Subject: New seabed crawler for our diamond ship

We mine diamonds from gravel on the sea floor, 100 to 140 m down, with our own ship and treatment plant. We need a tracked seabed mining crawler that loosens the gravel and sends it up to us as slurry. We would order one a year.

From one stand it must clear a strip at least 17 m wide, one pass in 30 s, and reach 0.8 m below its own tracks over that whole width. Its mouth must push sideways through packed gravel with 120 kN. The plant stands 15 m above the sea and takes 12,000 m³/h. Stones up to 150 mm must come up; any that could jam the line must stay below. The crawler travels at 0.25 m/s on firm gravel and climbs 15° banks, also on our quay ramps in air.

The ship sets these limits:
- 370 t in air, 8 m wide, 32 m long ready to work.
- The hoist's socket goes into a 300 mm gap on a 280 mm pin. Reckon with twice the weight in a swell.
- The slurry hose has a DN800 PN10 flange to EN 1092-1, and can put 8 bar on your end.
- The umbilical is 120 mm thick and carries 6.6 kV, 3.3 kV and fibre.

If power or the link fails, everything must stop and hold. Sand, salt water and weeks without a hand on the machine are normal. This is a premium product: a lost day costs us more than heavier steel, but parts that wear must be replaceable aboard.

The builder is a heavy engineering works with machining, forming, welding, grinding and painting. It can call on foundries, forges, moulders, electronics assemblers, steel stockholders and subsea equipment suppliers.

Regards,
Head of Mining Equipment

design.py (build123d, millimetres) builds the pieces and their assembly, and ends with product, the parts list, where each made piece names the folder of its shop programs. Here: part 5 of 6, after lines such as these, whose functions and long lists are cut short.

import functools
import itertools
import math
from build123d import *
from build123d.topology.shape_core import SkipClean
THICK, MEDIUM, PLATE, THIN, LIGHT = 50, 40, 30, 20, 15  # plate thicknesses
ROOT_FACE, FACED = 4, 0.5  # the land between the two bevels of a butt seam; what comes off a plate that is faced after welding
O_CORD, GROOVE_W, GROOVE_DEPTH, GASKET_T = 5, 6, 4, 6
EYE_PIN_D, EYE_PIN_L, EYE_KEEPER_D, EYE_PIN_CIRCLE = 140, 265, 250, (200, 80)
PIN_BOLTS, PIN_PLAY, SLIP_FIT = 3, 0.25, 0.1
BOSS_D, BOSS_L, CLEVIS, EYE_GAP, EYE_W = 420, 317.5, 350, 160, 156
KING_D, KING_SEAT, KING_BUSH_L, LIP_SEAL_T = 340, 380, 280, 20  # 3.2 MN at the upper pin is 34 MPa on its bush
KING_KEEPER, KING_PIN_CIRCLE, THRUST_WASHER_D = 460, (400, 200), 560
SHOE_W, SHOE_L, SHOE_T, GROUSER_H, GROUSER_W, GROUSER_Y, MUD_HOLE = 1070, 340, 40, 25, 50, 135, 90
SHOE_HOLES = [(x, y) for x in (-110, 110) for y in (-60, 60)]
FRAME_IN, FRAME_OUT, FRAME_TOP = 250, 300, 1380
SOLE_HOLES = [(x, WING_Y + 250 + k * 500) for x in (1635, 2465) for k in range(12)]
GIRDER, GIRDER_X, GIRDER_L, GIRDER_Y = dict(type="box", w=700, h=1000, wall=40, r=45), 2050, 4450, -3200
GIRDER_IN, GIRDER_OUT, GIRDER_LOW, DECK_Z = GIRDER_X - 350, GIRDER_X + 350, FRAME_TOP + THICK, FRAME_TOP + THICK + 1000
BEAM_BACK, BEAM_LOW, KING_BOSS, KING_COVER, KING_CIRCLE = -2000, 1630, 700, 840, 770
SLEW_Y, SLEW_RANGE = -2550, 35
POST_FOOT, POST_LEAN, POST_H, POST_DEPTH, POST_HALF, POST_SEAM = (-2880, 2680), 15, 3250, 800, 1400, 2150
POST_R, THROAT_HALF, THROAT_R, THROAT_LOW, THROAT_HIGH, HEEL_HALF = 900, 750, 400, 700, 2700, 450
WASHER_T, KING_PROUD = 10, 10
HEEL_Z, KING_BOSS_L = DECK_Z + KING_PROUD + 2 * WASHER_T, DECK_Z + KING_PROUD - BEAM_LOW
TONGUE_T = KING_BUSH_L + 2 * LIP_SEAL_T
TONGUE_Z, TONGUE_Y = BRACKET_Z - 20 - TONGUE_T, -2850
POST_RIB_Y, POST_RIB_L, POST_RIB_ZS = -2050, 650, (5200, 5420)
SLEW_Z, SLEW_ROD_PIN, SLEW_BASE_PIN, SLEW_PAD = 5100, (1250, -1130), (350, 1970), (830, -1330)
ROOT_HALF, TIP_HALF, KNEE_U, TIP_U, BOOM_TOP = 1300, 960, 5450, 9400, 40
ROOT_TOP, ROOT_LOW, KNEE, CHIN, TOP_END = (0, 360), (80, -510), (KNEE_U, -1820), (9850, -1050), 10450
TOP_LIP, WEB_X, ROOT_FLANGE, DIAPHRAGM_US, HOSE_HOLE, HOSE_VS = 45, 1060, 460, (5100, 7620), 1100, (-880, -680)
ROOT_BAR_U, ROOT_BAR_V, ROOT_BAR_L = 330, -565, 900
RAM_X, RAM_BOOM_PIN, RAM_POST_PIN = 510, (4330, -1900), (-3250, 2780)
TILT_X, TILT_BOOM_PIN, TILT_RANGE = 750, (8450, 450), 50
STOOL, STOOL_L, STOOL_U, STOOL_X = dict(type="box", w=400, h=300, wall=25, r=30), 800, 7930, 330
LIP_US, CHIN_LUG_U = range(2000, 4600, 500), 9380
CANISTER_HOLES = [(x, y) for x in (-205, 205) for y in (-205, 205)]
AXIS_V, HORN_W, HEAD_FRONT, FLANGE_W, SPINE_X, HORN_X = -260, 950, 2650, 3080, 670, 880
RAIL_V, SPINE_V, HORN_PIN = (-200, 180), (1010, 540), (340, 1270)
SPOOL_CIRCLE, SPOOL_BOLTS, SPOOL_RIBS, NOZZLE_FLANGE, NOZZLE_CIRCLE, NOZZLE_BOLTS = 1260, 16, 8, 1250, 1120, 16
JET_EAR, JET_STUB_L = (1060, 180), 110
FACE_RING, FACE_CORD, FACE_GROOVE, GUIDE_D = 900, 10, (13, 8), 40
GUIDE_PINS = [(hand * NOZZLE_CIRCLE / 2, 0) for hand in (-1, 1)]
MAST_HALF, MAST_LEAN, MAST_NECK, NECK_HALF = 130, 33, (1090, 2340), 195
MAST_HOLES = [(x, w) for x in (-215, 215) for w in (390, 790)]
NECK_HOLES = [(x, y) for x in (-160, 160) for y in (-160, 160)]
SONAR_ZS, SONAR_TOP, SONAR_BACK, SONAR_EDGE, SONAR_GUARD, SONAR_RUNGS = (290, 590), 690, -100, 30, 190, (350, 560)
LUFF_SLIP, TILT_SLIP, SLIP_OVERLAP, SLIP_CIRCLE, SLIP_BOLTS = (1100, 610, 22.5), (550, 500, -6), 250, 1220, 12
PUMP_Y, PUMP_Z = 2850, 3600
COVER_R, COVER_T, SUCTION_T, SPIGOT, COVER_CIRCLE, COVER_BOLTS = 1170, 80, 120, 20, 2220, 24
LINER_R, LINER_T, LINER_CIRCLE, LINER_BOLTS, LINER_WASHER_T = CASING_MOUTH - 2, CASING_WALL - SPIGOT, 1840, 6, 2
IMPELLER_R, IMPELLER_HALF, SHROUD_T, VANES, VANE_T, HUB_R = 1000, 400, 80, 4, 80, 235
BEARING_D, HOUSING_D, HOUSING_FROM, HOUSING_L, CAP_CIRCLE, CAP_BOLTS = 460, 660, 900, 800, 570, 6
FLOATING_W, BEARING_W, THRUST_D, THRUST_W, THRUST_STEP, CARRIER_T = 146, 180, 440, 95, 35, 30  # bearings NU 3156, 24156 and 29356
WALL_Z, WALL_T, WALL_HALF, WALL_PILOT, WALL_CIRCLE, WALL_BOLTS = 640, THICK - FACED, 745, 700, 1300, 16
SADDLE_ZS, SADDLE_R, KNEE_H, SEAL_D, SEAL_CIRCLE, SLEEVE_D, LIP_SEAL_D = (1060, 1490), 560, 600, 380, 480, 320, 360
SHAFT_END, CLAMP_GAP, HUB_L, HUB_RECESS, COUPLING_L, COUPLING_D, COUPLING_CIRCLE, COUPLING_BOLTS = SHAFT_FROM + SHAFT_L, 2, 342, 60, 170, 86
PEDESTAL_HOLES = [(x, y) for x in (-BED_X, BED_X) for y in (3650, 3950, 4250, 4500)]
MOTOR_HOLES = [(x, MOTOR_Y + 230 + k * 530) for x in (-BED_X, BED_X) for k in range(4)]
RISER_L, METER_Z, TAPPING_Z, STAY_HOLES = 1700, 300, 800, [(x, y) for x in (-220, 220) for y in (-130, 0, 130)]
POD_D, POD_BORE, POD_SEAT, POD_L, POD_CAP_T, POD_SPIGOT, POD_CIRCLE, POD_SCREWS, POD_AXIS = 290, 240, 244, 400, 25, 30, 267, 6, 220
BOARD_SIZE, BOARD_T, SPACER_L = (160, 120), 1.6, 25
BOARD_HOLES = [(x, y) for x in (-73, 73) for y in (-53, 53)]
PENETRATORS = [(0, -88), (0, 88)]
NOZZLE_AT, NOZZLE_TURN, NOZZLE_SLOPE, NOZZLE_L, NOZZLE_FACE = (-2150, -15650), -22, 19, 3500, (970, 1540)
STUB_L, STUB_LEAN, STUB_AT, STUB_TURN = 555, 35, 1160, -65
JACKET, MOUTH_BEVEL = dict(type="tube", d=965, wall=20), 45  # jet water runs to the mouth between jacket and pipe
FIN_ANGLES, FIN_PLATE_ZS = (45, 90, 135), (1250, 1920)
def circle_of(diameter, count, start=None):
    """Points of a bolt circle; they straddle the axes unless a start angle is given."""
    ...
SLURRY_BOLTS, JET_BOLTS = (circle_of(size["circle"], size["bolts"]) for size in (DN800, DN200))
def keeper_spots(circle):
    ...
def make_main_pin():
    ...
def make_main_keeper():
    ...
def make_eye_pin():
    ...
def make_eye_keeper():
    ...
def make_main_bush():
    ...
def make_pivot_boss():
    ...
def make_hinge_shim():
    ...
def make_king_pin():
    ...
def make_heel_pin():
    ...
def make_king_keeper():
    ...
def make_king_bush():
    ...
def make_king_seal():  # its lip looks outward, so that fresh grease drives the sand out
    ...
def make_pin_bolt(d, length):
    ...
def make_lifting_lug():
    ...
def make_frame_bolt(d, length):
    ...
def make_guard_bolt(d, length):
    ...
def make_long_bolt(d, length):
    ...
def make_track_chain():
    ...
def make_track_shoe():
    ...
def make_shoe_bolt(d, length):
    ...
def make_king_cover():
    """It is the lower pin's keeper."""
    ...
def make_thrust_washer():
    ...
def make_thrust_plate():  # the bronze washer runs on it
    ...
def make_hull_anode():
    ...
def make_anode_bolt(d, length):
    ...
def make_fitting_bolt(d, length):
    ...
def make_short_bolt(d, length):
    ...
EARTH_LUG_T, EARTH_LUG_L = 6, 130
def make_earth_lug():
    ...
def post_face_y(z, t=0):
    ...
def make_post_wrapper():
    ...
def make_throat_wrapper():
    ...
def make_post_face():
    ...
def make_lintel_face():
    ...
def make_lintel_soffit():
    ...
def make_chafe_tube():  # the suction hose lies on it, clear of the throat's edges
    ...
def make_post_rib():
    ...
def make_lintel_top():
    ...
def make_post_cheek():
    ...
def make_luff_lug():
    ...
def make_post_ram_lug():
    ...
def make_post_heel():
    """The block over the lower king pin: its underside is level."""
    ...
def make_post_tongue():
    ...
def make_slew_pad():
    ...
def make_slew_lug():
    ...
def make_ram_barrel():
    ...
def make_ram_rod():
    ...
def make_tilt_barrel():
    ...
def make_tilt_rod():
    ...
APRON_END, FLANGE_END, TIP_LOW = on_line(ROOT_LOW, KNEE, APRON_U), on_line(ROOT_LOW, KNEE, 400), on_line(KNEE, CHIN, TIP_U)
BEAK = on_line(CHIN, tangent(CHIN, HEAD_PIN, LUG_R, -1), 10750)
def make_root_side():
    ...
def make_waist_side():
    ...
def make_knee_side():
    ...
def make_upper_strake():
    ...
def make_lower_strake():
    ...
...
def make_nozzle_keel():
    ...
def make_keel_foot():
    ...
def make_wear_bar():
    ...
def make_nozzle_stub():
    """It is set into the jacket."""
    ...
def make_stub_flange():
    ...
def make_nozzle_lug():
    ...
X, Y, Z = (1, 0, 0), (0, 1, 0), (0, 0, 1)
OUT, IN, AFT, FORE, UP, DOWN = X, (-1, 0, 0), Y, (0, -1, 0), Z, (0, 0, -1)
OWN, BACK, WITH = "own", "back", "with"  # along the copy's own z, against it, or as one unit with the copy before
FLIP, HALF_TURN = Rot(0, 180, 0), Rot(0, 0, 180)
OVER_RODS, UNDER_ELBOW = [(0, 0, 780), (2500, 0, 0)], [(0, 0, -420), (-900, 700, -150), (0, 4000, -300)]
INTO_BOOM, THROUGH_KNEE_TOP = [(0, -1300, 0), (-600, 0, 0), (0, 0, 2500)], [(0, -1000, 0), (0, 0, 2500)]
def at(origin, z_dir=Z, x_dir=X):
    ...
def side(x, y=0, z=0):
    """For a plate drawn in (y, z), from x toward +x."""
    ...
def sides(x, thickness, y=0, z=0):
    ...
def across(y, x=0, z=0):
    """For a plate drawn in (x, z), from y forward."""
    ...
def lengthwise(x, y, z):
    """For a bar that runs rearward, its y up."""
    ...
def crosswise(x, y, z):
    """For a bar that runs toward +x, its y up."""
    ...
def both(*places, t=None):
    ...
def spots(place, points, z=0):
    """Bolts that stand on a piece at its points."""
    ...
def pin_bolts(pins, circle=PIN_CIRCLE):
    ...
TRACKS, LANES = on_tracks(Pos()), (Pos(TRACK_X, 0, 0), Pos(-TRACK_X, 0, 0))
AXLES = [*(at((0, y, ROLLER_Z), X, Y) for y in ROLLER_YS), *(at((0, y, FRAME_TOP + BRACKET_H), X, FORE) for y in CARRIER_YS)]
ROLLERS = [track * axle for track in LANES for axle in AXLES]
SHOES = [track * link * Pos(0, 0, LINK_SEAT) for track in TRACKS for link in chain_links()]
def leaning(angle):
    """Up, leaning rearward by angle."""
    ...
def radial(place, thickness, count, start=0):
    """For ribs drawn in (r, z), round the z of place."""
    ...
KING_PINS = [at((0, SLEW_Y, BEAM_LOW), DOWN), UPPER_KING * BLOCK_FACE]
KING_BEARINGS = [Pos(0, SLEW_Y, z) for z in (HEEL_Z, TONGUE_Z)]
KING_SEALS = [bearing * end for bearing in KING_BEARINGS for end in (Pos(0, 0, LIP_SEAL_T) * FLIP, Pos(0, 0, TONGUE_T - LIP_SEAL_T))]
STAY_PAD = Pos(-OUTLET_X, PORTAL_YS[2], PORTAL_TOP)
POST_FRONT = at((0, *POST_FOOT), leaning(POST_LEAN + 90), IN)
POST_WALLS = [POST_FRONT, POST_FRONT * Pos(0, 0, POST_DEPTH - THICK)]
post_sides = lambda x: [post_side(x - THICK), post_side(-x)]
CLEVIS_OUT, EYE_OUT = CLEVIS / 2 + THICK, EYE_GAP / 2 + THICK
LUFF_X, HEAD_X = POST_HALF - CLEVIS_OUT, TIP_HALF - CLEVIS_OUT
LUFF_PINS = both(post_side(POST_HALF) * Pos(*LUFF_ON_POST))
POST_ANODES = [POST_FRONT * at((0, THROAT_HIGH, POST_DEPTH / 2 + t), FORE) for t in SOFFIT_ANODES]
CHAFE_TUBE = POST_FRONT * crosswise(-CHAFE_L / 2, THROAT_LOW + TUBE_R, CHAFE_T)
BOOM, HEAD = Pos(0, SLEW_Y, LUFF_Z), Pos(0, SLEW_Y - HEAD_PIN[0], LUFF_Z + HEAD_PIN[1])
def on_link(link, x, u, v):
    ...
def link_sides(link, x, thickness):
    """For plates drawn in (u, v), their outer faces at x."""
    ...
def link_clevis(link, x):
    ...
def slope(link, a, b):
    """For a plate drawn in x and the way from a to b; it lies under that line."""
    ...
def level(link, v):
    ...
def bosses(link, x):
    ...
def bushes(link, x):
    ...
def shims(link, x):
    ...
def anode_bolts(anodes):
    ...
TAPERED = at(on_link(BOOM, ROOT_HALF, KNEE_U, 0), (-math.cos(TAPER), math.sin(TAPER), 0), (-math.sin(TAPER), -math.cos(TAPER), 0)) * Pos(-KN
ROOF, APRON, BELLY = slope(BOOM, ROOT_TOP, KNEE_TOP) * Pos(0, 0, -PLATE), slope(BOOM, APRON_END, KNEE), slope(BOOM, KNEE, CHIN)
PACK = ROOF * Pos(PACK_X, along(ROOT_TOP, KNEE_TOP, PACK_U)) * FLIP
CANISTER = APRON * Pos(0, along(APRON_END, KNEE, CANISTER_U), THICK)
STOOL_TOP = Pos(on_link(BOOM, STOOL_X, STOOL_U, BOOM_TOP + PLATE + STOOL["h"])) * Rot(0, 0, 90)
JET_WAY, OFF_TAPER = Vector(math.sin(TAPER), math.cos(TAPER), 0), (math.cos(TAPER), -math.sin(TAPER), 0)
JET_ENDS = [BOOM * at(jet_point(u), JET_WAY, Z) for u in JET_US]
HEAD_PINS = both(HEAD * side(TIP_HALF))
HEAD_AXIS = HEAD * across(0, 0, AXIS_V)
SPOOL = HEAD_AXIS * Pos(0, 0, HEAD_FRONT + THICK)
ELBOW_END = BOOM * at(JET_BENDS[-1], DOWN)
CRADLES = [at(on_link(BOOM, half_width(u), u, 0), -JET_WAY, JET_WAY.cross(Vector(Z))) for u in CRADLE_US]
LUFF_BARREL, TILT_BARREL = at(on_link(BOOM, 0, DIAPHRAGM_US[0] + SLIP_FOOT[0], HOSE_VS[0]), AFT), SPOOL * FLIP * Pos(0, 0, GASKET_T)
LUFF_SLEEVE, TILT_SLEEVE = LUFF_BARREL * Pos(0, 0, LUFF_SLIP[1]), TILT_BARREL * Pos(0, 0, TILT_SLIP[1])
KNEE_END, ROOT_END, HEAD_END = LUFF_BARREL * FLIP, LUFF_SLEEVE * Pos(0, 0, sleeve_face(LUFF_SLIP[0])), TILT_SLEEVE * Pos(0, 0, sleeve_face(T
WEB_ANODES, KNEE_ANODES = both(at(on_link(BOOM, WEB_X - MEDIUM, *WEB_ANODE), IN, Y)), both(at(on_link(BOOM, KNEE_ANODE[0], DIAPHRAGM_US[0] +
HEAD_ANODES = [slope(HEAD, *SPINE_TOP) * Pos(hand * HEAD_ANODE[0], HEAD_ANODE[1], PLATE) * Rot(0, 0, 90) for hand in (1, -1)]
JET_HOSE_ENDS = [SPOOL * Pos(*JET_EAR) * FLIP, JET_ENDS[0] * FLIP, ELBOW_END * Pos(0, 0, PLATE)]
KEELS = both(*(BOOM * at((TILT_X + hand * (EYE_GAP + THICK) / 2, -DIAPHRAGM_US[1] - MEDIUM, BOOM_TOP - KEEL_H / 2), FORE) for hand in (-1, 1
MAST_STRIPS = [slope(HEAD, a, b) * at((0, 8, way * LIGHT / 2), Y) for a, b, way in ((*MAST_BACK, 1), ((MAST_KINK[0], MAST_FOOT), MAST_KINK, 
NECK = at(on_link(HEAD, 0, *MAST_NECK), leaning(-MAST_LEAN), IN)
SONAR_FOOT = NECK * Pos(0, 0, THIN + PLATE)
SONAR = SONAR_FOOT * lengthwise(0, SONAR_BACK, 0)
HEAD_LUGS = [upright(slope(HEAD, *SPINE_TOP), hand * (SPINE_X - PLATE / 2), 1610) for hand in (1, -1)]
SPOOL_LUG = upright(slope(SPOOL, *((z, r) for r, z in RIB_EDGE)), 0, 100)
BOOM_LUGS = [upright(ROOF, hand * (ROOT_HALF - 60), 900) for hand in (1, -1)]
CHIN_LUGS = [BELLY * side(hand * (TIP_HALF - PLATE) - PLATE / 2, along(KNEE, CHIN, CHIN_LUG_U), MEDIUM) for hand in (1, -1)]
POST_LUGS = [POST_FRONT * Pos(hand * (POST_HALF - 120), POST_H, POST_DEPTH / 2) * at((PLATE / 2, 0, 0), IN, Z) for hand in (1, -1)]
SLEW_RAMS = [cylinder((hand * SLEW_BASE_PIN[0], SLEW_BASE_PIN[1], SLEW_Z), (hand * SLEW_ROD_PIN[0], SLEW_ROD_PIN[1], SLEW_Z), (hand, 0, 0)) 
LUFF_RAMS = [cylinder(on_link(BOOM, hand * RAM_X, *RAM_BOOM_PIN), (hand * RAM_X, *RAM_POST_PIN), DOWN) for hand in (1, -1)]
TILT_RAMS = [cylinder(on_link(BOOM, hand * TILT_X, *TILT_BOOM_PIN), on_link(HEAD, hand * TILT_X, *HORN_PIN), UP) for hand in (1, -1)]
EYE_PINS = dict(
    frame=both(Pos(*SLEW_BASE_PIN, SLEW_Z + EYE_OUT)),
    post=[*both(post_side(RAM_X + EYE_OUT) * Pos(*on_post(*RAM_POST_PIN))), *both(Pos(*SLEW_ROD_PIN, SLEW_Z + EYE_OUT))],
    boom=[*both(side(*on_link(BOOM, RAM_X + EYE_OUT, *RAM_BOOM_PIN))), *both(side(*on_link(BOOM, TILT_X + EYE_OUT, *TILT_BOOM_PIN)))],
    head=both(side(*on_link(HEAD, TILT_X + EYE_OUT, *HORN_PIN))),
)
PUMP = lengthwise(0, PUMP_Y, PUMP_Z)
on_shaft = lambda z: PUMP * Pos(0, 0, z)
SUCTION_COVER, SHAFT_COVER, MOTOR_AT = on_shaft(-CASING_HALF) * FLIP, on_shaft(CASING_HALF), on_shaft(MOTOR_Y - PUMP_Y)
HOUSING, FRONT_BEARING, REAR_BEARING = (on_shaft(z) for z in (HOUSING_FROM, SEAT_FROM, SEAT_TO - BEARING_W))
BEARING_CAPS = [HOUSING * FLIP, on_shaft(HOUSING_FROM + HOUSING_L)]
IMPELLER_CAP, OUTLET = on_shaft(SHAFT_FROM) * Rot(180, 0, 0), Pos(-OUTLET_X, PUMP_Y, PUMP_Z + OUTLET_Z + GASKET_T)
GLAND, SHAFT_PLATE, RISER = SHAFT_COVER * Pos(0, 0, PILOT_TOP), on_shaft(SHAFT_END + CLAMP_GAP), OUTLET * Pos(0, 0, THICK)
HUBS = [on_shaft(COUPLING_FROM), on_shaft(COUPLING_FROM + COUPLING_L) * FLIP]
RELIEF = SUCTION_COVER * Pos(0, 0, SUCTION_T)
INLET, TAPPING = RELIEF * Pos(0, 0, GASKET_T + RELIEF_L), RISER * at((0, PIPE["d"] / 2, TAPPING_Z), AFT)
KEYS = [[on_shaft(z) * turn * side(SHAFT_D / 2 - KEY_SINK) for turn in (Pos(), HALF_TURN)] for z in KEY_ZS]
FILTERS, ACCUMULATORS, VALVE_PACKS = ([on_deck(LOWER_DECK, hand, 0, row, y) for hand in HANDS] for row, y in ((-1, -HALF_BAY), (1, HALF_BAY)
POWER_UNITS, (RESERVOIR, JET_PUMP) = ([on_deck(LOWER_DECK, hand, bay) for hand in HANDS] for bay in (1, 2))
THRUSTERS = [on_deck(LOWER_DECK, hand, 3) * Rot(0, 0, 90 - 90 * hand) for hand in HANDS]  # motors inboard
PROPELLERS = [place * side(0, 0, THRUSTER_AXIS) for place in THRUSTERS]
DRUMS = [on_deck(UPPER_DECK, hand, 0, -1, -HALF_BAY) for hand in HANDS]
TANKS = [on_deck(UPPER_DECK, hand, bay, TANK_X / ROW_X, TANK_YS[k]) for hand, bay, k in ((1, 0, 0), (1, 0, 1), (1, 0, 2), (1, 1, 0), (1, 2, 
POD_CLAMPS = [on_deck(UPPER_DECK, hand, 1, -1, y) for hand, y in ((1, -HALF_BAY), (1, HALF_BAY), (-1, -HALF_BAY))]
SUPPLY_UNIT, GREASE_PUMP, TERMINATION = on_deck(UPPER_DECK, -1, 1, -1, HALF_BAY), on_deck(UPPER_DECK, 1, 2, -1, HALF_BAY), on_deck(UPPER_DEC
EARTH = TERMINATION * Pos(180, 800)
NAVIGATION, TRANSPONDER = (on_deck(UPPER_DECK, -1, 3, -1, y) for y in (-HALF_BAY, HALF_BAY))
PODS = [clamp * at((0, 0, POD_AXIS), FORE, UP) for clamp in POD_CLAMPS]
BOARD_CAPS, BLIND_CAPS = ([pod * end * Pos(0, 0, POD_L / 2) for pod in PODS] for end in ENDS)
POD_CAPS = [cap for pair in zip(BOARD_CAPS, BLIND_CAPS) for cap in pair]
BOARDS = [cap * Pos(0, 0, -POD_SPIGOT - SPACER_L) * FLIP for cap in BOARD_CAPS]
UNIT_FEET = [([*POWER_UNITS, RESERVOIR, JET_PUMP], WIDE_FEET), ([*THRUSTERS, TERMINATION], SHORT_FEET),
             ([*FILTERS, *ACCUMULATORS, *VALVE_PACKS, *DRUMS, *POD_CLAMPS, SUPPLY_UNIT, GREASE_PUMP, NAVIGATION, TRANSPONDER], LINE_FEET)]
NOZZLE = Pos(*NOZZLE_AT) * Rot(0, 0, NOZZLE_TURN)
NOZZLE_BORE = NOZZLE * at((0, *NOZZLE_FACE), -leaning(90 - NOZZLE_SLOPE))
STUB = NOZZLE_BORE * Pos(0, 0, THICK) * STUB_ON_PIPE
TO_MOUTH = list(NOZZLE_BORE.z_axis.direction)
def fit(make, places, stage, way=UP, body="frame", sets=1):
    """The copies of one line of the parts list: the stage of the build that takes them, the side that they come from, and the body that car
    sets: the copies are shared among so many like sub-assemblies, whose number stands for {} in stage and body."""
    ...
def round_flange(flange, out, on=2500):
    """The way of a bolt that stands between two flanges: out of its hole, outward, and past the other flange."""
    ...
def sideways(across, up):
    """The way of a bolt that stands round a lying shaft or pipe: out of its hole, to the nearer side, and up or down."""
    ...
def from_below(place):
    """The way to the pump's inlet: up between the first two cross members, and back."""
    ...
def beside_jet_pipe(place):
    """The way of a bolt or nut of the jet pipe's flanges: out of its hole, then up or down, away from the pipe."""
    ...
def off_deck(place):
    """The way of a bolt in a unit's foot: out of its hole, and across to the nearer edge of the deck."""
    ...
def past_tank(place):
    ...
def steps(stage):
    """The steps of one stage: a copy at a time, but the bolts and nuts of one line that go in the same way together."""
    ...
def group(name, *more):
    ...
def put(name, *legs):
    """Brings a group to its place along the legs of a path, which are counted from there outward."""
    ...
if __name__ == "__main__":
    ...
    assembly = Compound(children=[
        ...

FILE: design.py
        *fit(make_frame_bolt, both(*spots(Pos(0, 0, GIRDER_LOW), [p for p in SOLE_HOLES if p[0] > GIRDER_X])), "sole bolts", [(0, 0, 500), (1050, 0, 0)]),  # Frame bolt
        *fit(make_track_chain, TRACKS, "chains", {"in_place": "opened"}),  # Track chain
        *fit(make_track_shoe, SHOES, "chains", OWN),  # Track shoe
        *fit(make_shoe_bolt, [spot for shoe in SHOES for spot in spots(shoe, SHOE_HOLES, SHOE_T)], "chains", OWN),  # Shoe bolt

        *fit(make_pedestal_base, [Pos(0, 0, DECK_Z)], "pedestal"),  # Pedestal base
        *fit(make_pedestal_saddle, [on_shaft(SADDLE_ZS[0])], "pedestal"),  # Pedestal saddle
        *fit(make_bearing_housing, [HOUSING], "pedestal", AFT),  # Bearing housing
        *fit(make_pedestal_saddle, [on_shaft(SADDLE_ZS[1])], "pedestal", 250),  # Pedestal saddle
        *fit(make_pedestal_web, sides(500, THICK, PUMP_Y, PUMP_Z), "pedestal", FORE),  # Pedestal web
        *fit(make_pedestal_rib, radial(PUMP, THICK, 4, 45), "pedestal", FORE),  # Pedestal rib
        *fit(make_pedestal_wall, [on_shaft(WALL_Z)], "pedestal", FORE),  # Pedestal wall
        *fit(make_pedestal_knee, both(*(on_shaft(z) for z in (WALL_Z, SADDLE_ZS[1])), t=THICK), "pedestal"),  # Pedestal knee
        *fit(make_pump_shaft, [PUMP], "cartridge", body="impeller"),  # Pump shaft
        *fit(make_inner_spacer, [on_shaft(SEAT_FROM + FLOATING_W)], "cartridge", AFT, "impeller"),  # Inner spacer
        *fit(make_thrust_inner_ring, [on_shaft(THRUST_Z)], "cartridge", AFT, "impeller"),  # Thrust inner ring
        *fit(make_thrust_outer_ring, [on_shaft(THRUST_Z)], "cartridge", WITH),  # Thrust outer ring
        *fit(make_inner_spacer, [on_shaft(THRUST_Z + THRUST_W)], "cartridge", AFT, "impeller"),  # Inner spacer
        *fit(make_outer_spacer, [on_shaft(SEAT_FROM + FLOATING_W)], "cartridge", FORE),  # Outer spacer
        *fit(make_thrust_spacer, [on_shaft(THRUST_Z)], "cartridge", AFT),  # Thrust spacer
        *fit(make_floating_inner_ring, [FRONT_BEARING], "cartridge", FORE, "impeller"),  # Floating inner ring
        *fit(make_floating_outer_ring, [FRONT_BEARING], "cartridge", WITH),  # Floating outer ring
        *fit(make_bearing_inner_ring, [REAR_BEARING], "cartridge", AFT, "impeller"),  # Bearing inner ring
        *fit(make_bearing_outer_ring, [REAR_BEARING], "cartridge", WITH),  # Bearing outer ring
        *fit(make_seal_sleeve, [on_shaft(IMPELLER_HALF)], "cartridge", FORE, "impeller"),  # Seal sleeve
        *fit(make_coupling_sleeve, [on_shaft(SEAT_TO)], "cartridge", AFT, "impeller"),  # Coupling sleeve
        *fit(make_seal_carrier, [cap * Pos(0, 0, -CARRIER_T) for cap in BEARING_CAPS], "bearing caps", OWN),  # Seal carrier
        *fit(make_lip_seal, [cap * FLIP for cap in BEARING_CAPS], "bearing caps", BACK),  # Lip seal
        *fit(make_bearing_cap, BEARING_CAPS, "bearing caps", OWN),  # Bearing cap
        *fit(make_cap_bolt, [spot for cap in BEARING_CAPS for spot in spots(cap, circle_of(CAP_CIRCLE, CAP_BOLTS), PLATE)], "bearing caps", OWN),  # Cap bolt
        *fit(make_pump_key, KEYS[1], "bearing caps", OWN, "impeller"),  # Pump key
        *fit(make_coupling_hub, HUBS[:1], "bearing caps", AFT, "impeller"),  # Coupling hub
        *fit(make_shaft_cover, [SHAFT_COVER], "casing"),  # Shaft cover
        *fit(make_cover_seal, [SHAFT_COVER * Pos(0, 0, -SPIGOT - CORD_IN)], "casing", FORE),  # Cover seal
        *fit(make_back_liner, [SHAFT_COVER * Pos(0, 0, -SPIGOT) * FLIP], "casing", FORE),  # Back liner
        *fit(make_pump_casing, [PUMP], "casing", FORE),  # Pump casing
        *fit(make_liner_washer, spots(SHAFT_COVER, LINER_SPOTS, COVER_T), "casing", OWN),  # Liner washer
        *fit(make_cover_bolt, [*spots(SHAFT_COVER, CASING_SPOTS, COVER_T), *spots(SHAFT_COVER, LINER_SPOTS, COVER_T + LINER_WASHER_T)], "casing", OWN),  # Cover bolt
        *fit(make_mechanical_seal, [GLAND], "casing", AFT),  # Mechanical seal
        *fit(make_seal_rotor, [GLAND], "casing", WITH, "impeller"),  # Seal rotor
        *fit(make_pin_bolt, spots(GLAND, circle_of(SEAL_CIRCLE, 4), GLAND_T), "casing", OWN),  # Pin bolt
        *fit(make_frame_bolt, spots(on_shaft(WALL_Z), WALL_SPOTS, WALL_T), "wet end", 1100),  # Frame bolt
        *fit(make_pump_key, KEYS[0], "wet end", [(40, 0, 0), (0, -2000, 0)], "impeller"),  # Pump key
        *fit(make_impeller, [PUMP], "wet end", FORE, "impeller"),  # Impeller
        *fit(make_impeller_cap, [IMPELLER_CAP], "impeller cap", body="impeller"),  # Impeller cap
        *fit(make_impeller_shield, [IMPELLER_CAP * Pos(0, 0, THICK)], "impeller cap", OWN, "impeller"),  # Impeller shield
        *fit(make_impeller_bolt, spots(IMPELLER_CAP, SHAFT_HOLES, THICK), "shaft ends", OWN, "impeller"),  # Impeller bolt
        *fit(make_shaft_plate, [SHAFT_PLATE], "shaft ends", 100, "impeller"),  # Shaft plate
        *fit(make_impeller_bolt, spots(SHAFT_PLATE, SHAFT_HOLES, MEDIUM), "shaft ends", OWN, "impeller"),  # Impeller bolt
        *fit(make_throat_liner, [SUCTION_COVER * Pos(0, 0, -SPIGOT) * FLIP], "suction side"),  # Throat liner
        *fit(make_cover_seal, [SUCTION_COVER * Pos(0, 0, -SPIGOT - CORD_IN)], "suction side", FORE),  # Cover seal
        *fit(make_suction_cover, [SUCTION_COVER], "suction side", FORE),  # Suction cover
        *fit(make_liner_washer, spots(SUCTION_COVER, LINER_SPOTS, SUCTION_T), "suction side", OWN),  # Liner washer
        *fit(make_suction_bolt, spots(SUCTION_COVER, LINER_SPOTS, SUCTION_T + LINER_WASHER_T), "suction side", OWN),  # Suction bolt
        *fit(make_suction_bolt, spots(SUCTION_COVER, CASING_SPOTS, SUCTION_T), "cover bolts", OWN),  # Suction bolt
        *fit(make_motor_stator, [MOTOR_AT], "motor"),  # Motor stator
        *fit(make_motor_rotor, [MOTOR_AT], "motor", WITH, "impeller"),  # Motor rotor
        *fit(make_motor_bolt, spots(Pos(0, 0, DECK_Z), MOTOR_HOLES, 70), "motor", OWN),  # Motor bolt
        *fit(make_coupling_hub, HUBS[1:], "motor", FORE, "impeller"),  # Coupling hub
        *fit(make_flange_bolt, spots(Pos(0, 0, DECK_Z), PEDESTAL_HOLES, THICK), "pump", OWN),  # Flange bolt
        *fit(make_coupling, HUBS[:1], "pump", body="impeller"),  # Coupling
        *fit(make_coupling_bolt, [spot for hub in HUBS for spot in spots(hub * FLIP, COUPLING_SPOTS, HUB_FLANGE_T)], "pump", sideways(700, 5000), "impeller"),  # Coupling bolt
        *fit(make_slurry_gasket, [RELIEF], "pump", OWN),  # Slurry gasket
        *fit(make_relief_valve, [RELIEF * Pos(0, 0, GASKET_T)], "pump", from_below),  # Relief valve
        *fit(make_frame_bolt, spots(RELIEF, SLURRY_BOLTS, GASKET_T + THICK), "pump", sideways(900, -3000)),  # Frame bolt
        *fit(make_hose_end, [INLET], "pump", from_below),  # Hose end
        *fit(make_flange_bolt, spots(INLET, SLURRY_BOLTS, THICK), "pump", [(0, -700, 0), (0, 0, -3000)]),  # Flange bolt
        *fit(make_slurry_gasket, [OUTLET * FLIP], "pump"),  # Slurry gasket
        *fit(make_discharge_pipe, [RISER], "discharge"),  # Discharge pipe
        *fit(make_slurry_flange, [RISER * FLIP, RISER * Pos(0, 0, RISER_L)], "discharge", OWN),  # Slurry flange
        *fit(make_discharge_stay, [STAY_PAD * Pos(0, 0, THICK)], "discharge", FORE),  # Discharge stay
        *fit(make_stay_gusset, [STAY_PAD * side(-THICK / 2, 0, THICK)], "discharge", FORE),  # Stay gusset

        *fit(make_frame_bolt, spots(OUTLET, SLURRY_BOLTS, THICK), "outlet", round_flange(RISER, 80, 400)),  # Frame bolt
        *fit(make_flange_bolt, spots(STAY_PAD, STAY_HOLES, 2 * THICK), "outlet", OWN),  # Flange bolt
        *fit(make_pressure_transmitter, [TAPPING], "outlet", OWN),  # Pressure transmitter
        *fit(make_slurry_meter, [RISER * Pos(0, 0, METER_Z)], "outlet", AFT),  # Slurry meter

        *fit(make_throat_wrapper, both(POST_FRONT, t=POST_DEPTH), "post", body="post"),  # Throat wrapper
        *fit(make_lintel_soffit, [POST_FRONT * at((-THROAT_HALF - THICK, THROAT_HIGH + THICK / 2, POST_DEPTH / 2), X, Z)], "post", body="post"),  # Lintel soffit
        *fit(make_post_face, both(POST_WALLS[0], t=THICK), "post", OUT, "post"),  # Post face
        *fit(make_post_heel, [at((0, post_face_y(HEEL_Z, POST_DEPTH / 2), HEEL_Z), leaning(POST_LEAN))], "post", AFT, "post"),  # Post heel
        *fit(make_post_face, both(POST_WALLS[1], t=THICK), "post", OUT, "post"),  # Post face
        *fit(make_post_wrapper, both(POST_FRONT, t=POST_DEPTH), "post", OUT, "post"),  # Post wrapper
        *fit(make_lintel_face, POST_WALLS, "post", body="post"),  # Lintel face
        *fit(make_lintel_top, [POST_FRONT * at((THICK - POST_HALF, POST_H - THICK / 2, POST_DEPTH / 2), X, Z)], "post", body="post"),  # Lintel top
        *fit(make_post_cheek, post_sides(POST_HALF), "post", OUT, "post"),  # Post cheek
        *fit(make_luff_lug, post_sides(POST_HALF - CLEVIS - THICK), "post", FORE, "post"),  # Luff lug
        *fit(make_post_ram_lug, [*post_sides(RAM_X + EYE_OUT), *post_sides(RAM_X - EYE_GAP / 2)], "post", FORE, "post"),  # Post ram lug
        *fit(make_post_tongue, [lengthwise(0, TONGUE_Y, TONGUE_Z + TONGUE_T / 2)], "post", FORE, "post"),  # Post tongue
        *fit(make_slew_pad, both(lengthwise((POST_HALF + SLEW_PAD[0]) / 2, post_face_y(SLEW_Z, POST_DEPTH), SLEW_Z)), "post", AFT, "post"),  # Slew pad
        *fit(make_slew_lug, both(Pos(0, 0, SLEW_Z + EYE_GAP / 2), Pos(0, 0, SLEW_Z - EYE_OUT), t=THICK), "post", AFT, "post"),  # Slew lug
        *fit(make_lifting_lug, POST_LUGS, "post", body="post"),  # Lifting lug
        *fit(make_post_rib, both(*(lengthwise(POST_HALF + MEDIUM / 2, POST_RIB_Y, z) for z in POST_RIB_ZS)), "post", OUT, "post"),  # Post rib
        *fit(make_chafe_tube, [CHAFE_TUBE], "post", body="post"),  # Chafe tube
        *fit(make_king_seal, KING_SEALS[1:2], "post bushes", {"from": list(DOWN), "travel": TONGUE_T + 20}, "post"),  # King seal
        *fit(make_king_bush, [KING_BEARINGS[0] * Pos(0, 0, TONGUE_T - LIP_SEAL_T) * FLIP, KING_BEARINGS[1] * Pos(0, 0, LIP_SEAL_T)], "post bushes", TONGUE_T + 20, "post"),  # King bush
        *fit(make_king_seal, [KING_SEALS[0], *KING_SEALS[2:]], "post bushes", OWN, "post"),  # King seal
        *fit(make_hull_anode, POST_ANODES, "post bushes", OWN, "post"),  # Hull anode
        *fit(make_anode_bolt, anode_bolts(POST_ANODES), "post bushes", OWN, "post"),  # Anode bolt
        *fit(make_thrust_plate, [Pos(0, SLEW_Y, DECK_Z + KING_PROUD)], "king pins", FORE),  # Thrust plate
        *fit(make_thrust_washer, [Pos(0, SLEW_Y, HEEL_Z - WASHER_T)], "king pins", FORE, "post"),  # Thrust washer
        *fit(make_heel_pin, KING_PINS[:1], "king pins", OWN),  # Heel pin
        *fit(make_king_cover, KING_PINS[:1], "king pins", OWN),  # King cover
        *fit(make_pin_bolt, spots(KING_PINS[0], [*circle_of(KING_CIRCLE, 4), *keeper_spots(KING_PIN_CIRCLE)[PIN_BOLTS:]], PLATE), "king pins", OWN),  # Pin bolt
        *fit(make_king_pin, KING_PINS[1:], "king pins", OWN),  # King pin
        *fit(make_king_keeper, KING_PINS[1:], "king pins", OWN),  # King keeper
        *fit(make_pin_bolt, pin_bolts(KING_PINS[1:], KING_PIN_CIRCLE), "king pins", OWN),  # Pin bolt
        *fit(make_ram_barrel, [ram[0] for ram in SLEW_RAMS], "slew ram {}", body="slew barrel {}", sets=2),  # Ram barrel
        *fit(make_ram_rod, [ram[1] for ram in SLEW_RAMS], "slew ram {}", WITH, "slew rod {}", 2),  # Ram rod
        *fit(make_eye_pin, EYE_PINS["frame"], "anchor pins", OWN),  # Eye pin
        *fit(make_eye_keeper, EYE_PINS["frame"], "anchor pins", 450),  # Eye keeper
        *fit(make_eye_pin, EYE_PINS["post"][2:], "slew pins", 450, "post"),  # Eye pin
        *fit(make_eye_keeper, EYE_PINS["post"][2:], "slew pins", 250, "post"),  # Eye keeper
        *fit(make_pin_bolt, pin_bolts(EYE_PINS["frame"], EYE_PIN_CIRCLE), "anchor pins", 450),  # Pin bolt
        *fit(make_pin_bolt, pin_bolts(EYE_PINS["post"][2:], EYE_PIN_CIRCLE), "slew pins", 250, "post"),  # Pin bolt

        *fit(make_knee_diaphragm, both(BOOM * across(-DIAPHRAGM_US[0]), t=MEDIUM), "boom", body="boom"),  # Knee diaphragm
        *fit(make_knee_side, link_sides(BOOM, ROOT_HALF, MEDIUM), "boom", OUT, "boom"),  # Knee side
        *fit(make_waist_side, link_sides(BOOM, ROOT_HALF, MEDIUM), "boom", OUT, "boom"),  # Waist side
        *fit(make_root_side, link_sides(BOOM, ROOT_HALF, MEDIUM), "boom", OUT, "boom"),  # Root side
        *fit(make_root_doubler, link_sides(BOOM, ROOT_HALF - MEDIUM, THIN), "boom", body="boom"),  # Root doubler
        *fit(make_apron, [APRON], "boom", DOWN, "boom"),  # Apron
        *fit(make_root_flange, both(slope(BOOM, FLANGE_END, APRON_END) * at((ROOT_HALF + 15 - ROOT_FLANGE / 2, 0, MEDIUM / 2), Y)), "boom", OUT, "boom"),  # Root flange
        *fit(make_pivot_boss, bosses(BOOM, LUFF_X), "boom", OUT, "boom"),  # Pivot boss
        *fit(make_root_web, link_sides(BOOM, WEB_X, MEDIUM), "boom", IN, "boom"),  # Root web
        *fit(make_knee_belly, both(BELLY, t=MEDIUM), "boom", DOWN, "boom"),  # Knee belly
        *fit(make_tip_belly, both(BELLY, t=MEDIUM), "boom", OWN, "boom"),  # Tip belly
        *fit(make_lower_strake, both(TAPERED, t=MEDIUM), "boom", (1, -0.1, 0.05), "boom"),  # Lower strake
        *fit(make_upper_strake, both(TAPERED, t=MEDIUM), "boom", (1, -0.1, 0.05), "boom"),  # Upper strake
        *fit(make_fore_side, both(TAPERED, t=MEDIUM), "boom", UP, "boom"),  # Fore side
        *fit(make_fore_diaphragm, [BOOM * across(-DIAPHRAGM_US[1])], "boom", body="boom"),  # Fore diaphragm
        *fit(make_tilt_keel, KEELS, "boom", body="boom"),  # Tilt keel
        *fit(make_tip_side, link_sides(BOOM, TIP_HALF, THICK), "boom", OUT, "boom"),  # Tip side
        *fit(make_beak, [slope(BOOM, CHIN, BEAK)], "boom", OWN, "boom"),  # Beak
        *fit(make_tip_lug, link_sides(BOOM, TIP_HALF - CLEVIS - THICK, THICK), "boom", body="boom"),  # Tip lug
        *fit(make_root_top, both(ROOF, t=PLATE), "boom", body="boom"),  # Root top
        *fit(make_waist_top, both(ROOF, t=PLATE), "boom", OUT, "boom"),  # Waist top
        *fit(make_knee_top, both(level(BOOM, BOOM_TOP + PLATE), t=PLATE), "boom", body="boom"),  # Knee top
        *fit(make_tip_top, both(level(BOOM, BOOM_TOP + PLATE), t=PLATE), "boom", body="boom"),  # Tip top
        *fit(make_boom_ram_lug, link_clevis(BOOM, RAM_X), "boom", DOWN, "boom"),  # Boom ram lug
        *fit(make_tilt_lug, link_clevis(BOOM, TILT_X), "boom", body="boom"),  # Tilt lug
        *fit(make_compensator_stool, [STOOL_TOP * lengthwise(0, -STOOL_L / 2, -STOOL["h"] / 2)], "boom", body="boom"),  # Compensator stool
        *fit(make_pack_guard_side, [PACK * place for place in sides(PACK_GUARD[1] / 2, THIN)], "boom", body="boom"),  # Pack guard side
        *fit(make_pack_guard_skin, [PACK * place for place in sides(PACK_GUARD[1] / 2 - 10, 10)], "boom", body="boom"),  # Pack guard skin
        *fit(make_pack_guard_bar, [PACK * crosswise(-PACK_GUARD[1] / 2 - 2 * THIN, y, PACK_GUARD[2] + THIN / 2) for y in (-480, 0, 480)], "boom", body="boom"),  # Pack guard bar
        *fit(make_lifting_lug, BOOM_LUGS, "boom", body="boom"),  # Lifting lug
        *fit(make_lifting_lug, CHIN_LUGS, "boom", DOWN, "boom"),  # Lifting lug
        *fit(make_lip_gusset, both(*(ROOF * at((ROOT_HALF, s, PLATE), FORE) for s in LIP_US), t=LIGHT), "boom", OUT, "boom"),  # Lip gusset
        *fit(make_root_bar, both(Pos(on_link(BOOM, ROOT_HALF + TOP_LIP / 2, ROOT_BAR_U, ROOT_BAR_V))), "boom", OUT, "boom"),  # Root bar
        *fit(make_jet_cradle, CRADLES, "boom", OUT, "boom"),  # Jet cradle
        *fit(make_jet_pipe, [JET_ENDS[0] * Pos(0, 0, PLATE)], "boom", body="boom"),  # Jet pipe
        *fit(make_jet_elbow, [BOOM], "boom", body="boom"),  # Jet elbow
        *fit(make_jet_clamp, CRADLES, "boom", body="boom"),  # Jet clamp
        *fit(make_jet_flange, [JET_ENDS[0], JET_ENDS[1] * FLIP, JET_ENDS[1] * Pos(0, 0, GASKET_T)], "boom", OFF_TAPER, "boom"),  # Jet flange
        *fit(make_elbow_flange, [ELBOW_END], "boom", UNDER_ELBOW, "boom"),  # Elbow flange
        *fit(make_main_bush, bushes(BOOM, LUFF_X), "boom fittings", OWN, "boom"),  # Main bush
        *fit(make_hull_anode, WEB_ANODES, "boom fittings", OWN, "boom"),  # Hull anode
        *fit(make_anode_bolt, anode_bolts(WEB_ANODES), "boom fittings", 600, "boom"),  # Anode bolt
        *fit(make_hull_anode, KNEE_ANODES, "boom fittings", INTO_BOOM, "boom"),  # Hull anode
        *fit(make_anode_bolt, anode_bolts(KNEE_ANODES), "boom fittings", INTO_BOOM, "boom"),  # Anode bolt
        *fit(make_jet_hose_end, JET_HOSE_ENDS[2:], "boom fittings", UNDER_ELBOW, "boom"),  # Jet hose end
        *fit(make_fitting_bolt, spots(JET_HOSE_ENDS[2], JET_BOLTS, PLATE), "boom fittings", UNDER_ELBOW, "boom"),  # Fitting bolt
        *fit(make_hose_bush, [at(on_link(BOOM, 0, DIAPHRAGM_US[1], HOSE_VS[1]), AFT)], "boom fittings", [(0, 700, 0), (0, 0, 2500)], "boom"),  # Hose bush
        *fit(make_luff_slip_barrel, [LUFF_BARREL], "boom fittings", 6000, "boom"),  # Luff slip barrel
        *fit(make_luff_slip_sleeve, [LUFF_SLEEVE], "boom fittings", WITH, "luff sleeve"),  # Luff slip sleeve
        *fit(make_slip_bolt, spots(LUFF_BARREL, circle_of(SLIP_CIRCLE, SLIP_BOLTS), SLIP_FOOT[1]), "boom fittings", OWN, "boom"),  # Slip bolt
        *fit(make_hose_end, [KNEE_END], "boom fittings", THROUGH_KNEE_TOP, "boom"),  # Hose end
        *fit(make_flange_bolt, spots(KNEE_END, SLURRY_BOLTS, THICK), "boom fittings", THROUGH_KNEE_TOP, "boom"),  # Flange bolt
        *fit(make_hose_end, [ROOT_END], "boom fittings", OWN, "luff sleeve"),  # Hose end
        *fit(make_flange_bolt, spots(ROOT_END, SLURRY_BOLTS, THICK), "boom fittings", OWN, "luff sleeve"),  # Flange bolt
        *fit(make_jet_hose_end, JET_HOSE_ENDS[1:2], "boom fittings", OFF_TAPER, "boom"),  # Jet hose end
        *fit(make_jet_gasket, JET_ENDS[1:], "boom fittings", OFF_TAPER, "boom"),  # Jet gasket
        *fit(make_long_bolt, [spot for end in JET_ENDS for spot in spots(end * FLIP, JET_BOLTS, PLATE)], "boom fittings", beside_jet_pipe, "boom"),  # Long bolt
        *fit(make_flange_nut, [spot for end, gasket in zip(JET_ENDS, (0, GASKET_T)) for spot in spots(end, JET_BOLTS, gasket + PLATE)], "boom fittings", beside_jet_pipe, "boom"),  # Flange nut
        *fit(make_boom_valve_pack, [PACK], "boom fittings", [(0, 1300, 100), (0, 0, 1500)], "boom"),  # Boom valve pack
        *fit(make_drum_compensator, [STOOL_TOP], "boom fittings", body="boom"),  # Drum compensator
        *fit(make_unit_bolt, spots(PACK, LINE_FEET, FOOT_T), "boom fittings", OWN, "boom"),  # Unit bolt
        *fit(make_unit_bolt, spots(STOOL_TOP, LINE_FEET, FOOT_T), "boom fittings", [(0, 0, 65), (0, 500, 0), (0, 0, 1000)], "boom"),  # Unit bolt
        *fit(make_canister, [CANISTER], "boom fittings", OWN, "boom"),  # Canister
        *fit(make_fitting_bolt, spots(CANISTER, CANISTER_HOLES, FOOT_T), "boom fittings", OWN, "boom"),  # Fitting bolt
        *fit(make_hinge_shim, shims(BOOM, LUFF_X), "luff pins", [(0, -200, -900), (0, -1500, -1000)], "post"),  # Hinge shim
        *fit(make_main_pin, LUFF_PINS, "luff pins", [(500, 0, 0), (0, -900, 0), (0, 0, 3000)], "post"),  # Main pin
        *fit(make_main_keeper, LUFF_PINS, "luff pins", OWN, "post"),  # Main keeper
        *fit(make_pin_bolt, pin_bolts(LUFF_PINS), "luff pins", OWN, "post"),  # Pin bolt
        *fit(make_ram_barrel, [ram[0] for ram in LUFF_RAMS], "luff ram {}", body="luff barrel {}", sets=2),  # Ram barrel
        *fit(make_ram_rod, [ram[1] for ram in LUFF_RAMS], "luff ram {}", WITH, "luff rod {}", 2),  # Ram rod
        *fit(make_eye_pin, EYE_PINS["boom"][:2], "barrel pins", OWN, "boom"),  # Eye pin
        *fit(make_eye_keeper, EYE_PINS["boom"][:2], "barrel pins", OWN, "boom"),  # Eye keeper
        *fit(make_pin_bolt, pin_bolts(EYE_PINS["boom"][:2], EYE_PIN_CIRCLE), "barrel pins", OWN, "boom"),  # Pin bolt
        *fit(make_eye_pin, EYE_PINS["post"][:2], "luff pins", OWN, "post"),  # Eye pin
        *fit(make_eye_keeper, EYE_PINS["post"][:2], "luff pins", OWN, "post"),  # Eye keeper
        *fit(make_pin_bolt, pin_bolts(EYE_PINS["post"][:2], EYE_PIN_CIRCLE), "luff pins", OWN, "post"),  # Pin bolt

        *fit(make_mast_deck, [level(HEAD, SPINE_V[0])], "head", body="head"),  # Mast deck
        *fit(make_head_back, [HEAD * across(-260)], "head", DOWN, "head"),  # Head back
        *fit(make_inner_horn, link_sides(HEAD, SPINE_X, THICK), "head", OUT, "head"),  # Inner horn
        *fit(make_spine, link_sides(HEAD, SPINE_X, PLATE), "head", OUT, "head"),  # Spine
        *fit(make_head_top, [slope(HEAD, *SPINE_TOP)], "head", body="head"),  # Head top
        *fit(make_left_sleeve, [HEAD_AXIS], "head", DOWN, "head"),  # Left sleeve
        *fit(make_right_sleeve, [HEAD_AXIS], "head", DOWN, "head"),  # Right sleeve
        *fit(make_rail_bottom, both(level(HEAD, RAIL_V[0] + PLATE), t=PLATE), "head", OUT, "head"),  # Rail bottom
        *fit(make_rail_top, both(at(on_link(HEAD, TILT_X, HORN_W - PLATE, RAIL_V[1] - PLATE / 2), FORE)), "head", OUT, "head"),  # Rail top
        *fit(make_horn_front, both(Pos(on_link(HEAD, TILT_X, HORN_W - PLATE / 2, RAIL_V[1]))), "head", OUT, "head"),  # Horn front
        *fit(make_horn_back, both(Pos(on_link(HEAD, TILT_X, HORN[3][0] + PLATE / 2, HORN[3][1]))), "head", OUT, "head"),  # Horn back
        *fit(make_pivot_boss, bosses(HEAD, HEAD_X), "head", OUT, "head"),  # Pivot boss
        *fit(make_outer_horn, link_sides(HEAD, HORN_X, THICK), "head", OUT, "head"),  # Outer horn
        *fit(make_rail_side, link_sides(HEAD, HORN_X, THICK), "head", OUT, "head"),  # Rail side
        *fit(make_head_front, [HEAD_AXIS * Pos(0, 0, HEAD_FRONT)], "head", FORE, "head"),  # Head front
        *fit(make_lifting_lug, HEAD_LUGS, "head", body="head"),  # Lifting lug
        *fit(make_main_bush, bushes(HEAD, HEAD_X), "head bushes", OWN, "head"),  # Main bush
        *fit(make_hull_anode, HEAD_ANODES, "head bushes", OWN, "head"),  # Hull anode
        *fit(make_anode_bolt, anode_bolts(HEAD_ANODES), "head bushes", 800, "head"),  # Anode bolt
        *fit(make_spool_back, [SPOOL], "spool", body="head"),  # Spool back
        *fit(make_spool_pipe, [SPOOL * Pos(0, 0, THICK)], "spool", FORE, "head"),  # Spool pipe
        *fit(make_spool_rib, radial(SPOOL, PLATE, SPOOL_RIBS), "spool", FORE, "head"),  # Spool rib
        *fit(make_spool_face, [SPOOL * Pos(0, 0, SPOOL_L - THICK)], "spool", FORE, "head"),  # Spool face
        *fit(make_jet_stub, [SPOOL * Pos(*JET_EAR, THICK)], "spool", FORE, "head"),  # Jet stub
        *fit(make_jet_flange, [SPOOL * Pos(*JET_EAR, THICK + JET_STUB_L)], "spool", FORE, "head"),  # Jet flange
        *fit(make_lifting_lug, [SPOOL_LUG], "spool", body="head"),  # Lifting lug
        *fit(make_guide_pin, spots(SPOOL, GUIDE_PINS, SPOOL_L - FACED), "spool fittings", OWN, "head"),  # Guide pin
        *fit(make_face_ring, [SPOOL * Pos(0, 0, SPOOL_L - FACED - FACE_GROOVE[1] + FACE_CORD / 2)], "spool fittings", OWN, "head"),  # Face ring
        *fit(make_slurry_gasket, [SPOOL * FLIP], "spool fittings", OWN, "head"),  # Slurry gasket
        *fit(make_tilt_slip_barrel, [TILT_BARREL], "spool fittings", OWN, "head"),  # Tilt slip barrel
        *fit(make_tilt_slip_sleeve, [TILT_SLEEVE], "spool fittings", WITH, "tilt sleeve"),  # Tilt slip sleeve
        *fit(make_frame_bolt, spots(TILT_BARREL, SLURRY_BOLTS, THICK), "spool fittings", round_flange(TILT_BARREL * Pos(0, 0, THICK), 80), "head"),  # Frame bolt
        *fit(make_hose_end, [HEAD_END], "spool fittings", OWN, "tilt sleeve"),  # Hose end
        *fit(make_flange_bolt, spots(HEAD_END, SLURRY_BOLTS, THICK), "spool fittings", OWN, "tilt sleeve"),  # Flange bolt
        *fit(make_jet_hose_end, JET_HOSE_ENDS[:1], "spool fittings", OWN, "head"),  # Jet hose end
        *fit(make_pin_bolt, spots(JET_HOSE_ENDS[0], JET_BOLTS, PLATE), "spool fittings", OWN, "head"),  # Pin bolt
        *fit(make_frame_bolt, spots(SPOOL, circle_of(SPOOL_CIRCLE, SPOOL_BOLTS), THICK), "head bolts", round_flange(SPOOL * Pos(0, 0, THICK), 240), "head"),  # Frame bolt
        *fit(make_mast_foot, [level(HEAD, MAST_FOOT)], "mast", body="head"),  # Mast foot
        *fit(make_mast_side, link_sides(HEAD, MAST_HALF, LIGHT), "mast", body="head"),  # Mast side
        *fit(make_mast_back, MAST_STRIPS[:1], "mast", AFT, "head"),  # Mast back
        *fit(make_mast_shin, MAST_STRIPS[1:2], "mast", FORE, "head"),  # Mast shin
        *fit(make_mast_front, MAST_STRIPS[2:], "mast", FORE, "head"),  # Mast front
        *fit(make_mast_flange, [NECK], "mast", OWN, "head"),  # Mast flange
        *fit(make_mast_gusset, [NECK * place for place in both(*(at((MAST_HALF, y - LIGHT / 2, 0), Y) for y in (-60, 60)), t=LIGHT)], "mast", OUT, "head"),  # Mast gusset
        *fit(make_sonar_foot, [NECK * Pos(0, 0, THIN)], "sonar bracket", body="head"),  # Sonar foot
        *fit(make_sonar_back, [SONAR], "sonar bracket", body="head"),  # Sonar back
        *fit(make_sonar_cheek, [SONAR_FOOT * place for place in sides(MAST_HALF - LIGHT, LIGHT)], "sonar bracket", OUT, "head"),  # Sonar cheek
        *fit(make_sonar_guard, both(SONAR_FOOT * Pos(MAST_HALF - LIGHT / 2, SONAR_EDGE)), "sonar bracket", OUT, "head"),  # Sonar guard
        *fit(make_guard_rung, [SONAR_FOOT * crosswise(-MAST_HALF - 5, SONAR_EDGE + SONAR_GUARD + 20, z) for z in SONAR_RUNGS], "sonar bracket", FORE, "head"),  # Guard rung
        *fit(make_sonar, [SONAR * Pos(0, 0, THIN)], "sonar", tuple(leaning(-MAST_LEAN)), "head"),  # Sonar
        *fit(make_fitting_bolt, spots(SONAR * FLIP, [(0, z) for z in SONAR_ZS]), "sonar", OWN, "head"),  # Fitting bolt
        *fit(make_short_bolt, spots(NECK * FLIP, NECK_HOLES), "neck bolts", OWN, "head"),  # Short bolt
        *fit(make_guard_bolt, spots(level(HEAD, MAST_FOOT) * FLIP, MAST_HOLES), "head bolts", OWN, "head"),  # Guard bolt
        *fit(make_hinge_shim, shims(HEAD, HEAD_X), "head pins", body="boom"),  # Hinge shim
        *fit(make_main_pin, HEAD_PINS, "head pins", OWN, "boom"),  # Main pin
        *fit(make_main_keeper, HEAD_PINS, "head pins", OWN, "boom"),  # Main keeper
        *fit(make_pin_bolt, pin_bolts(HEAD_PINS), "head pins", OWN, "boom"),  # Pin bolt
        *fit(make_tilt_barrel, [ram[0] for ram in TILT_RAMS], "tilt ram {}", body="tilt barrel {}", sets=2),  # Tilt barrel
        *fit(make_tilt_rod, [ram[1] for ram in TILT_RAMS], "tilt ram {}", WITH, "tilt rod {}", 2),  # Tilt rod
        *fit(make_eye_pin, EYE_PINS["boom"][2:], "tilt pins", OWN, "boom"),  # Eye pin
        *fit(make_eye_keeper, EYE_PINS["boom"][2:], "tilt pins", OWN, "boom"),  # Eye keeper
        *fit(make_eye_pin, EYE_PINS["head"], "tilt pins", OWN, "head"),  # Eye pin
        *fit(make_eye_keeper, EYE_PINS["head"], "tilt pins", OWN, "head"),  # Eye keeper
        *fit(make_pin_bolt, pin_bolts(EYE_PINS["boom"][2:], EYE_PIN_CIRCLE), "tilt pins", OWN, "boom"),  # Pin bolt
        *fit(make_pin_bolt, pin_bolts(EYE_PINS["head"], EYE_PIN_CIRCLE), "tilt pins", OWN, "head"),  # Pin bolt

        *fit(make_pod_board_cap, BOARD_CAPS, "board cap {}", sets=len(PODS)),  # Pod board cap
        *fit(make_penetrator, [spot for cap in BOARD_CAPS for spot in spots(cap, PENETRATORS, POD_CAP_T)], "board cap {}", OWN, sets=len(PODS)),  # Penetrator
        *fit(make_pod_seal, [cap * Pos(0, 0, GROOVE_Z) for cap in BOARD_CAPS], "board cap {}", BACK, sets=len(PODS)),  # Pod seal
        *fit(make_board_spacer, [spot for board in BOARDS for spot in spots(board, BOARD_HOLES, -SPACER_L)], "board cap {}", OWN, sets=len(PODS)),  # Board spacer
        *fit(make_control_board, BOARDS, "board cap {}", OWN, sets=len(PODS)),  # Control board
        *fit(make_board_screw, [spot for board in BOARDS for spot in spots(board, BOARD_HOLES, BOARD_T)], "board cap {}", OWN, sets=len(PODS)),  # Board screw
        *fit(make_pod_blind_cap, BLIND_CAPS, "blind cap {}", sets=len(PODS)),  # Pod blind cap
        *fit(make_pod_seal, [cap * Pos(0, 0, GROOVE_Z) for cap in BLIND_CAPS], "blind cap {}", BACK, sets=len(PODS)),  # Pod seal
        *fit(make_pod_clamp, POD_CLAMPS, "pod {}", sets=len(PODS)),  # Pod clamp
        *fit(make_pod_tube, PODS, "pod {}", OWN, sets=len(PODS)),  # Pod tube
        *fit(make_pod_screw, [spot for cap in POD_CAPS for spot in spots(cap, circle_of(POD_CIRCLE, POD_SCREWS), POD_CAP_T)], "pod screws {}", OWN, sets=len(PODS)),  # Pod screw
        *fit(make_filter_column, FILTERS, "decks", FORE),  # Filter column
        *fit(make_valve_pack, VALVE_PACKS, "decks", OVER_RODS),  # Valve pack
        *fit(make_accumulator, ACCUMULATORS, "decks", OVER_RODS),  # Accumulator

        *fit(make_power_unit, POWER_UNITS, "decks", OVER_RODS),  # Power unit
        *fit(make_oil_reservoir, [RESERVOIR], "decks", OVER_RODS),  # Oil reservoir
        *fit(make_jet_pump, [JET_PUMP], "decks", OVER_RODS),  # Jet pump
        *fit(make_thruster_duct, THRUSTERS[:1], "decks", OVER_RODS),  # Thruster duct
        *fit(make_thruster_propeller, PROPELLERS[:1], "decks", WITH, "propeller 1"),  # Thruster propeller
        *fit(make_thruster_duct, THRUSTERS[1:], "decks", OVER_RODS),  # Thruster duct
        *fit(make_thruster_propeller, PROPELLERS[1:], "decks", WITH, "propeller 2"),  # Thruster propeller
        *fit(make_drum_compensator, DRUMS, "decks", [(0, 150, 0), (0, 0, 3000)]),  # Drum compensator
        *fit(make_upright_compensator, TANKS, "decks"),  # Upright compensator
        *fit(make_supply_unit, [SUPPLY_UNIT], "decks"),  # Supply unit
        *fit(make_grease_pump, [GREASE_PUMP], "decks"),  # Grease pump
        *fit(make_navigation_unit, [NAVIGATION], "decks"),  # Navigation unit
        *fit(make_transponder, [TRANSPONDER], "decks"),  # Transponder
        *fit(make_termination_box, [TERMINATION], "decks"),  # Termination box
        *fit(make_earth_lug, [EARTH * Pos(0, 0, THICK)], "decks"),  # Earth lug
        *fit(make_short_bolt, [EARTH * Pos(0, 0, THICK + EARTH_LUG_T)], "decks"),  # Short bolt
        *fit(make_unit_bolt, [spot for units, feet in UNIT_FEET for unit in units for spot in spots(unit, feet, FOOT_T)], "decks", off_deck),  # Unit bolt
        *fit(make_unit_bolt, [spot for tank in TANKS for spot in spots(tank, TANK_FEET, FOOT_T)], "decks", past_tank),  # Unit bolt

        *fit(make_nozzle_sole, [NOZZLE], "nozzle"),  # Nozzle sole
        *fit(make_nozzle_side, [NOZZLE * place for place in sides(NOZZLE_R, MEDIUM)], "nozzle"),  # Nozzle side
        *fit(make_nozzle_heel, [NOZZLE * at((0, 0, MEDIUM), (0, NOZZLE_HEEL[1] - MEDIUM, -NOZZLE_HEEL[0]), IN)], "nozzle", OWN),  # Nozzle heel
        *fit(make_nozzle_jacket, [NOZZLE_BORE * Pos(0, 0, THICK)], "nozzle"),  # Nozzle jacket
        *fit(make_nozzle_mouth, [NOZZLE_BORE * Pos(0, 0, THICK + NOZZLE_L) * Rot(MOUTH_BEVEL, 0, 0)], "nozzle", {"from": list(-NOZZLE.y_axis.direction), "travel": 1500}),  # Nozzle mouth
        *fit(make_nozzle_pipe, [NOZZLE_BORE * Pos(0, 0, THICK)], "nozzle", BACK),  # Nozzle pipe
        *fit(make_nozzle_rib, radial(NOZZLE_BORE, PLATE, SPOOL_RIBS, -90)[1:], "nozzle", {"from": [-v for v in TO_MOUTH], "travel": 800}),  # Nozzle rib
        *fit(make_nozzle_keel, radial(NOZZLE_BORE, PLATE, 1, -90), "nozzle", {"from": [-v for v in TO_MOUTH], "travel": 1400}),  # Nozzle keel
        *fit(make_keel_foot, [NOZZLE_BORE * Pos(0, 0, KEEL_TIP[2] - MEDIUM)], "nozzle", BACK),  # Keel foot
        *fit(make_wear_bar, [NOZZLE * place for z in (60, 125) for place in sides(NOZZLE_R + MEDIUM, THIN, 0, z)], "nozzle"),  # Wear bar
        *fit(make_nozzle_flange, [NOZZLE_BORE * Pos(0, 0, THICK) * FLIP], "nozzle", OWN),  # Nozzle flange
        *fit(make_nozzle_fin, [place for angle in FIN_ANGLES for place in radial(NOZZLE_BORE, PLATE, 1, angle)], "nozzle"),  # Nozzle fin
        *fit(make_fin_plate, [NOZZLE_BORE * Pos(0, 0, z) for z in FIN_PLATE_ZS], "nozzle", 1200),  # Fin plate
        *fit(make_nozzle_stub, [STUB], "nozzle", OWN),  # Nozzle stub
        *fit(make_stub_flange, [STUB * Pos(0, 0, STUB_L)], "nozzle", OWN),  # Stub flange
        *fit(make_nozzle_lug, [NOZZLE_BORE * side(-MEDIUM / 2, NOZZLE_R, z) * Rot(0, 0, -90) for z in (1000, 2650)], "nozzle"),  # Nozzle lug
    ])

    SIDES = {1: 1, 2: -1}  # the number of a sub-assembly, and the sign of its x
    WELDMENTS = [("chassis", "cage side 1", "cage side 2", "cage top"), *((name,) for name in (
        "track frame 1", "track frame 2", "yoke 1", "yoke 2", "pedestal", "impeller cap", "discharge", "post", "boom", "head", "spool", "mast", "sonar bracket", "nozzle"))]
    # The O-rings among these are stretched into their grooves, and sleeves, bearings and coupling are shrunk on
    PRESSED = [("Roller bush", "Roller"), ("Roller seal", "Roller"), ("Roller axle", "Roller collar"), ("Roller axle", "Roller bracket"), ("Idler seal", "Idler"),
               ("Main bush", "Idler"), ("Main bush", "Pivot boss"), *((ring, seat) for ring in ("King bush", "King seal") for seat in ("Post heel", "Post tongue")),
               *((ring, "Pump shaft") for ring in ("Bearing inner ring", "Floating inner ring", "Thrust inner ring", "Seal sleeve", "Inner spacer", "Coupling sleeve", "Coupling hub")),
               ("Coupling hub", "Motor rotor"), ("Guide pin", "Spool face"), ("Hose bush", "Fore diaphragm"),
               ("Lip seal", "Seal carrier"), ("Pod seal", "Pod blind cap"), ("Pod seal", "Pod board cap"), ("Face ring", "Spool face")]
    CLAMPED = [("Pod tube", "Pod clamp"), ("Discharge pipe", "Slurry meter"), ("Seal sleeve", "Seal rotor")]
    toward = lambda place, distance: tuple(place.z_axis.direction * distance)

    def track_steps(k, hand):
        rollers = range(len(AXLES) * (k - 1) + 1, len(AXLES) * k + 1)
        return [*(group(f"roller {n}") for n in rollers), group(f"idler {k}"), group(f"tension cylinder {k}"), group(f"final drive {k}"),
                group(f"yoke {k}", put(f"tension cylinder {k}", (0, 300, 0)), *steps(f"rod bolts {k}"), put(f"idler {k}", (0, -900, 0)), *steps(f"idler axle {k}")),
                group(f"track frame {k}", put(f"yoke {k}", (0, -2500, 0)), *steps(f"barrel bolts {k}"),
                      *(put(f"roller {n}", (0, 0, 700 if ROLLERS[n - 1].position.Z > FRAME_TOP else -700)) for n in rollers),
                      put(f"final drive {k}", (hand * 1600, 0, 0)), *steps(f"running gear {k}"))]

    def pod_steps(k):
        return [group(f"board cap {k}"), group(f"blind cap {k}"),
                group(f"pod {k}", put(f"board cap {k}", toward(BOARD_CAPS[k - 1], 200)), put(f"blind cap {k}", toward(BLIND_CAPS[k - 1], 200)), *steps(f"pod screws {k}")),
                put(f"pod {k}", (0, 0, 2500))]

    order = [
        *(group(f"cage side {k}") for k in SIDES), group("chassis", *(put(f"cage side {k}", (hand * 1500, 0, 0)) for k, hand in SIDES.items()), *steps("cage top"), *steps("fittings")),
        *(step for k, hand in SIDES.items() for step in track_steps(k, hand)),
        put("chassis", (0, 0, 1000)), *(put(f"track frame {k}", (0, 0, -2500)) for k in SIDES), *steps("sole bolts"), *steps("chains"),
        *(step for k in SIDES for step in (group(f"slew ram {k}"), put(f"slew ram {k}", (0, -6000, 0)))), *steps("anchor pins"),
        group("post", *steps("post bushes")), put("post", (0, -3000, 0)), *steps("king pins"), *steps("slew pins"),
        group("cartridge"), group("casing"), group("impeller cap"), group("suction side"),
        group("pedestal", put("cartridge", (0, 2000, 0)), *steps("bearing caps"), put("casing", (0, -1500, 0)), *steps("wet end"), put("impeller cap", (0, -1000, 0)), *steps("shaft ends"),
              put("suction side", (0, -500, 0)), *steps("cover bolts")),
        *steps("motor"), put("pedestal", (0, COUPLING_L - 10, 0), (0, 0, 7000)), *steps("pump"), group("discharge"), put("discharge", (0, 0, 3500)), *steps("outlet"),
        *(group(f"luff ram {k}") for k in SIDES), group("boom", *steps("boom fittings"), *(put(f"luff ram {k}", (0, 0, -1200)) for k in SIDES), *steps("barrel pins")),
        put("boom", (0, -2000, 0)), *steps("luff pins"),
        group("spool", *steps("spool fittings")), group("sonar bracket", *steps("sonar")), group("mast", put("sonar bracket", toward(NECK, 300)), *steps("neck bolts")),
        group("head", *steps("head bushes"), put("spool", (0, -2200, 0)), put("mast", (0, 0, 300)), *steps("head bolts")), put("head", (0, -2000, 0)), *steps("head pins"),
        *(step for k in SIDES for step in (group(f"tilt ram {k}"), put(f"tilt ram {k}", (0, 0, 2000)))), *steps("tilt pins"),
        *(step for k in range(1, len(PODS) + 1) for step in pod_steps(k)), *steps("decks"),
        group("nozzle"), put("nozzle", (-3000, 0, 0)),
    ]
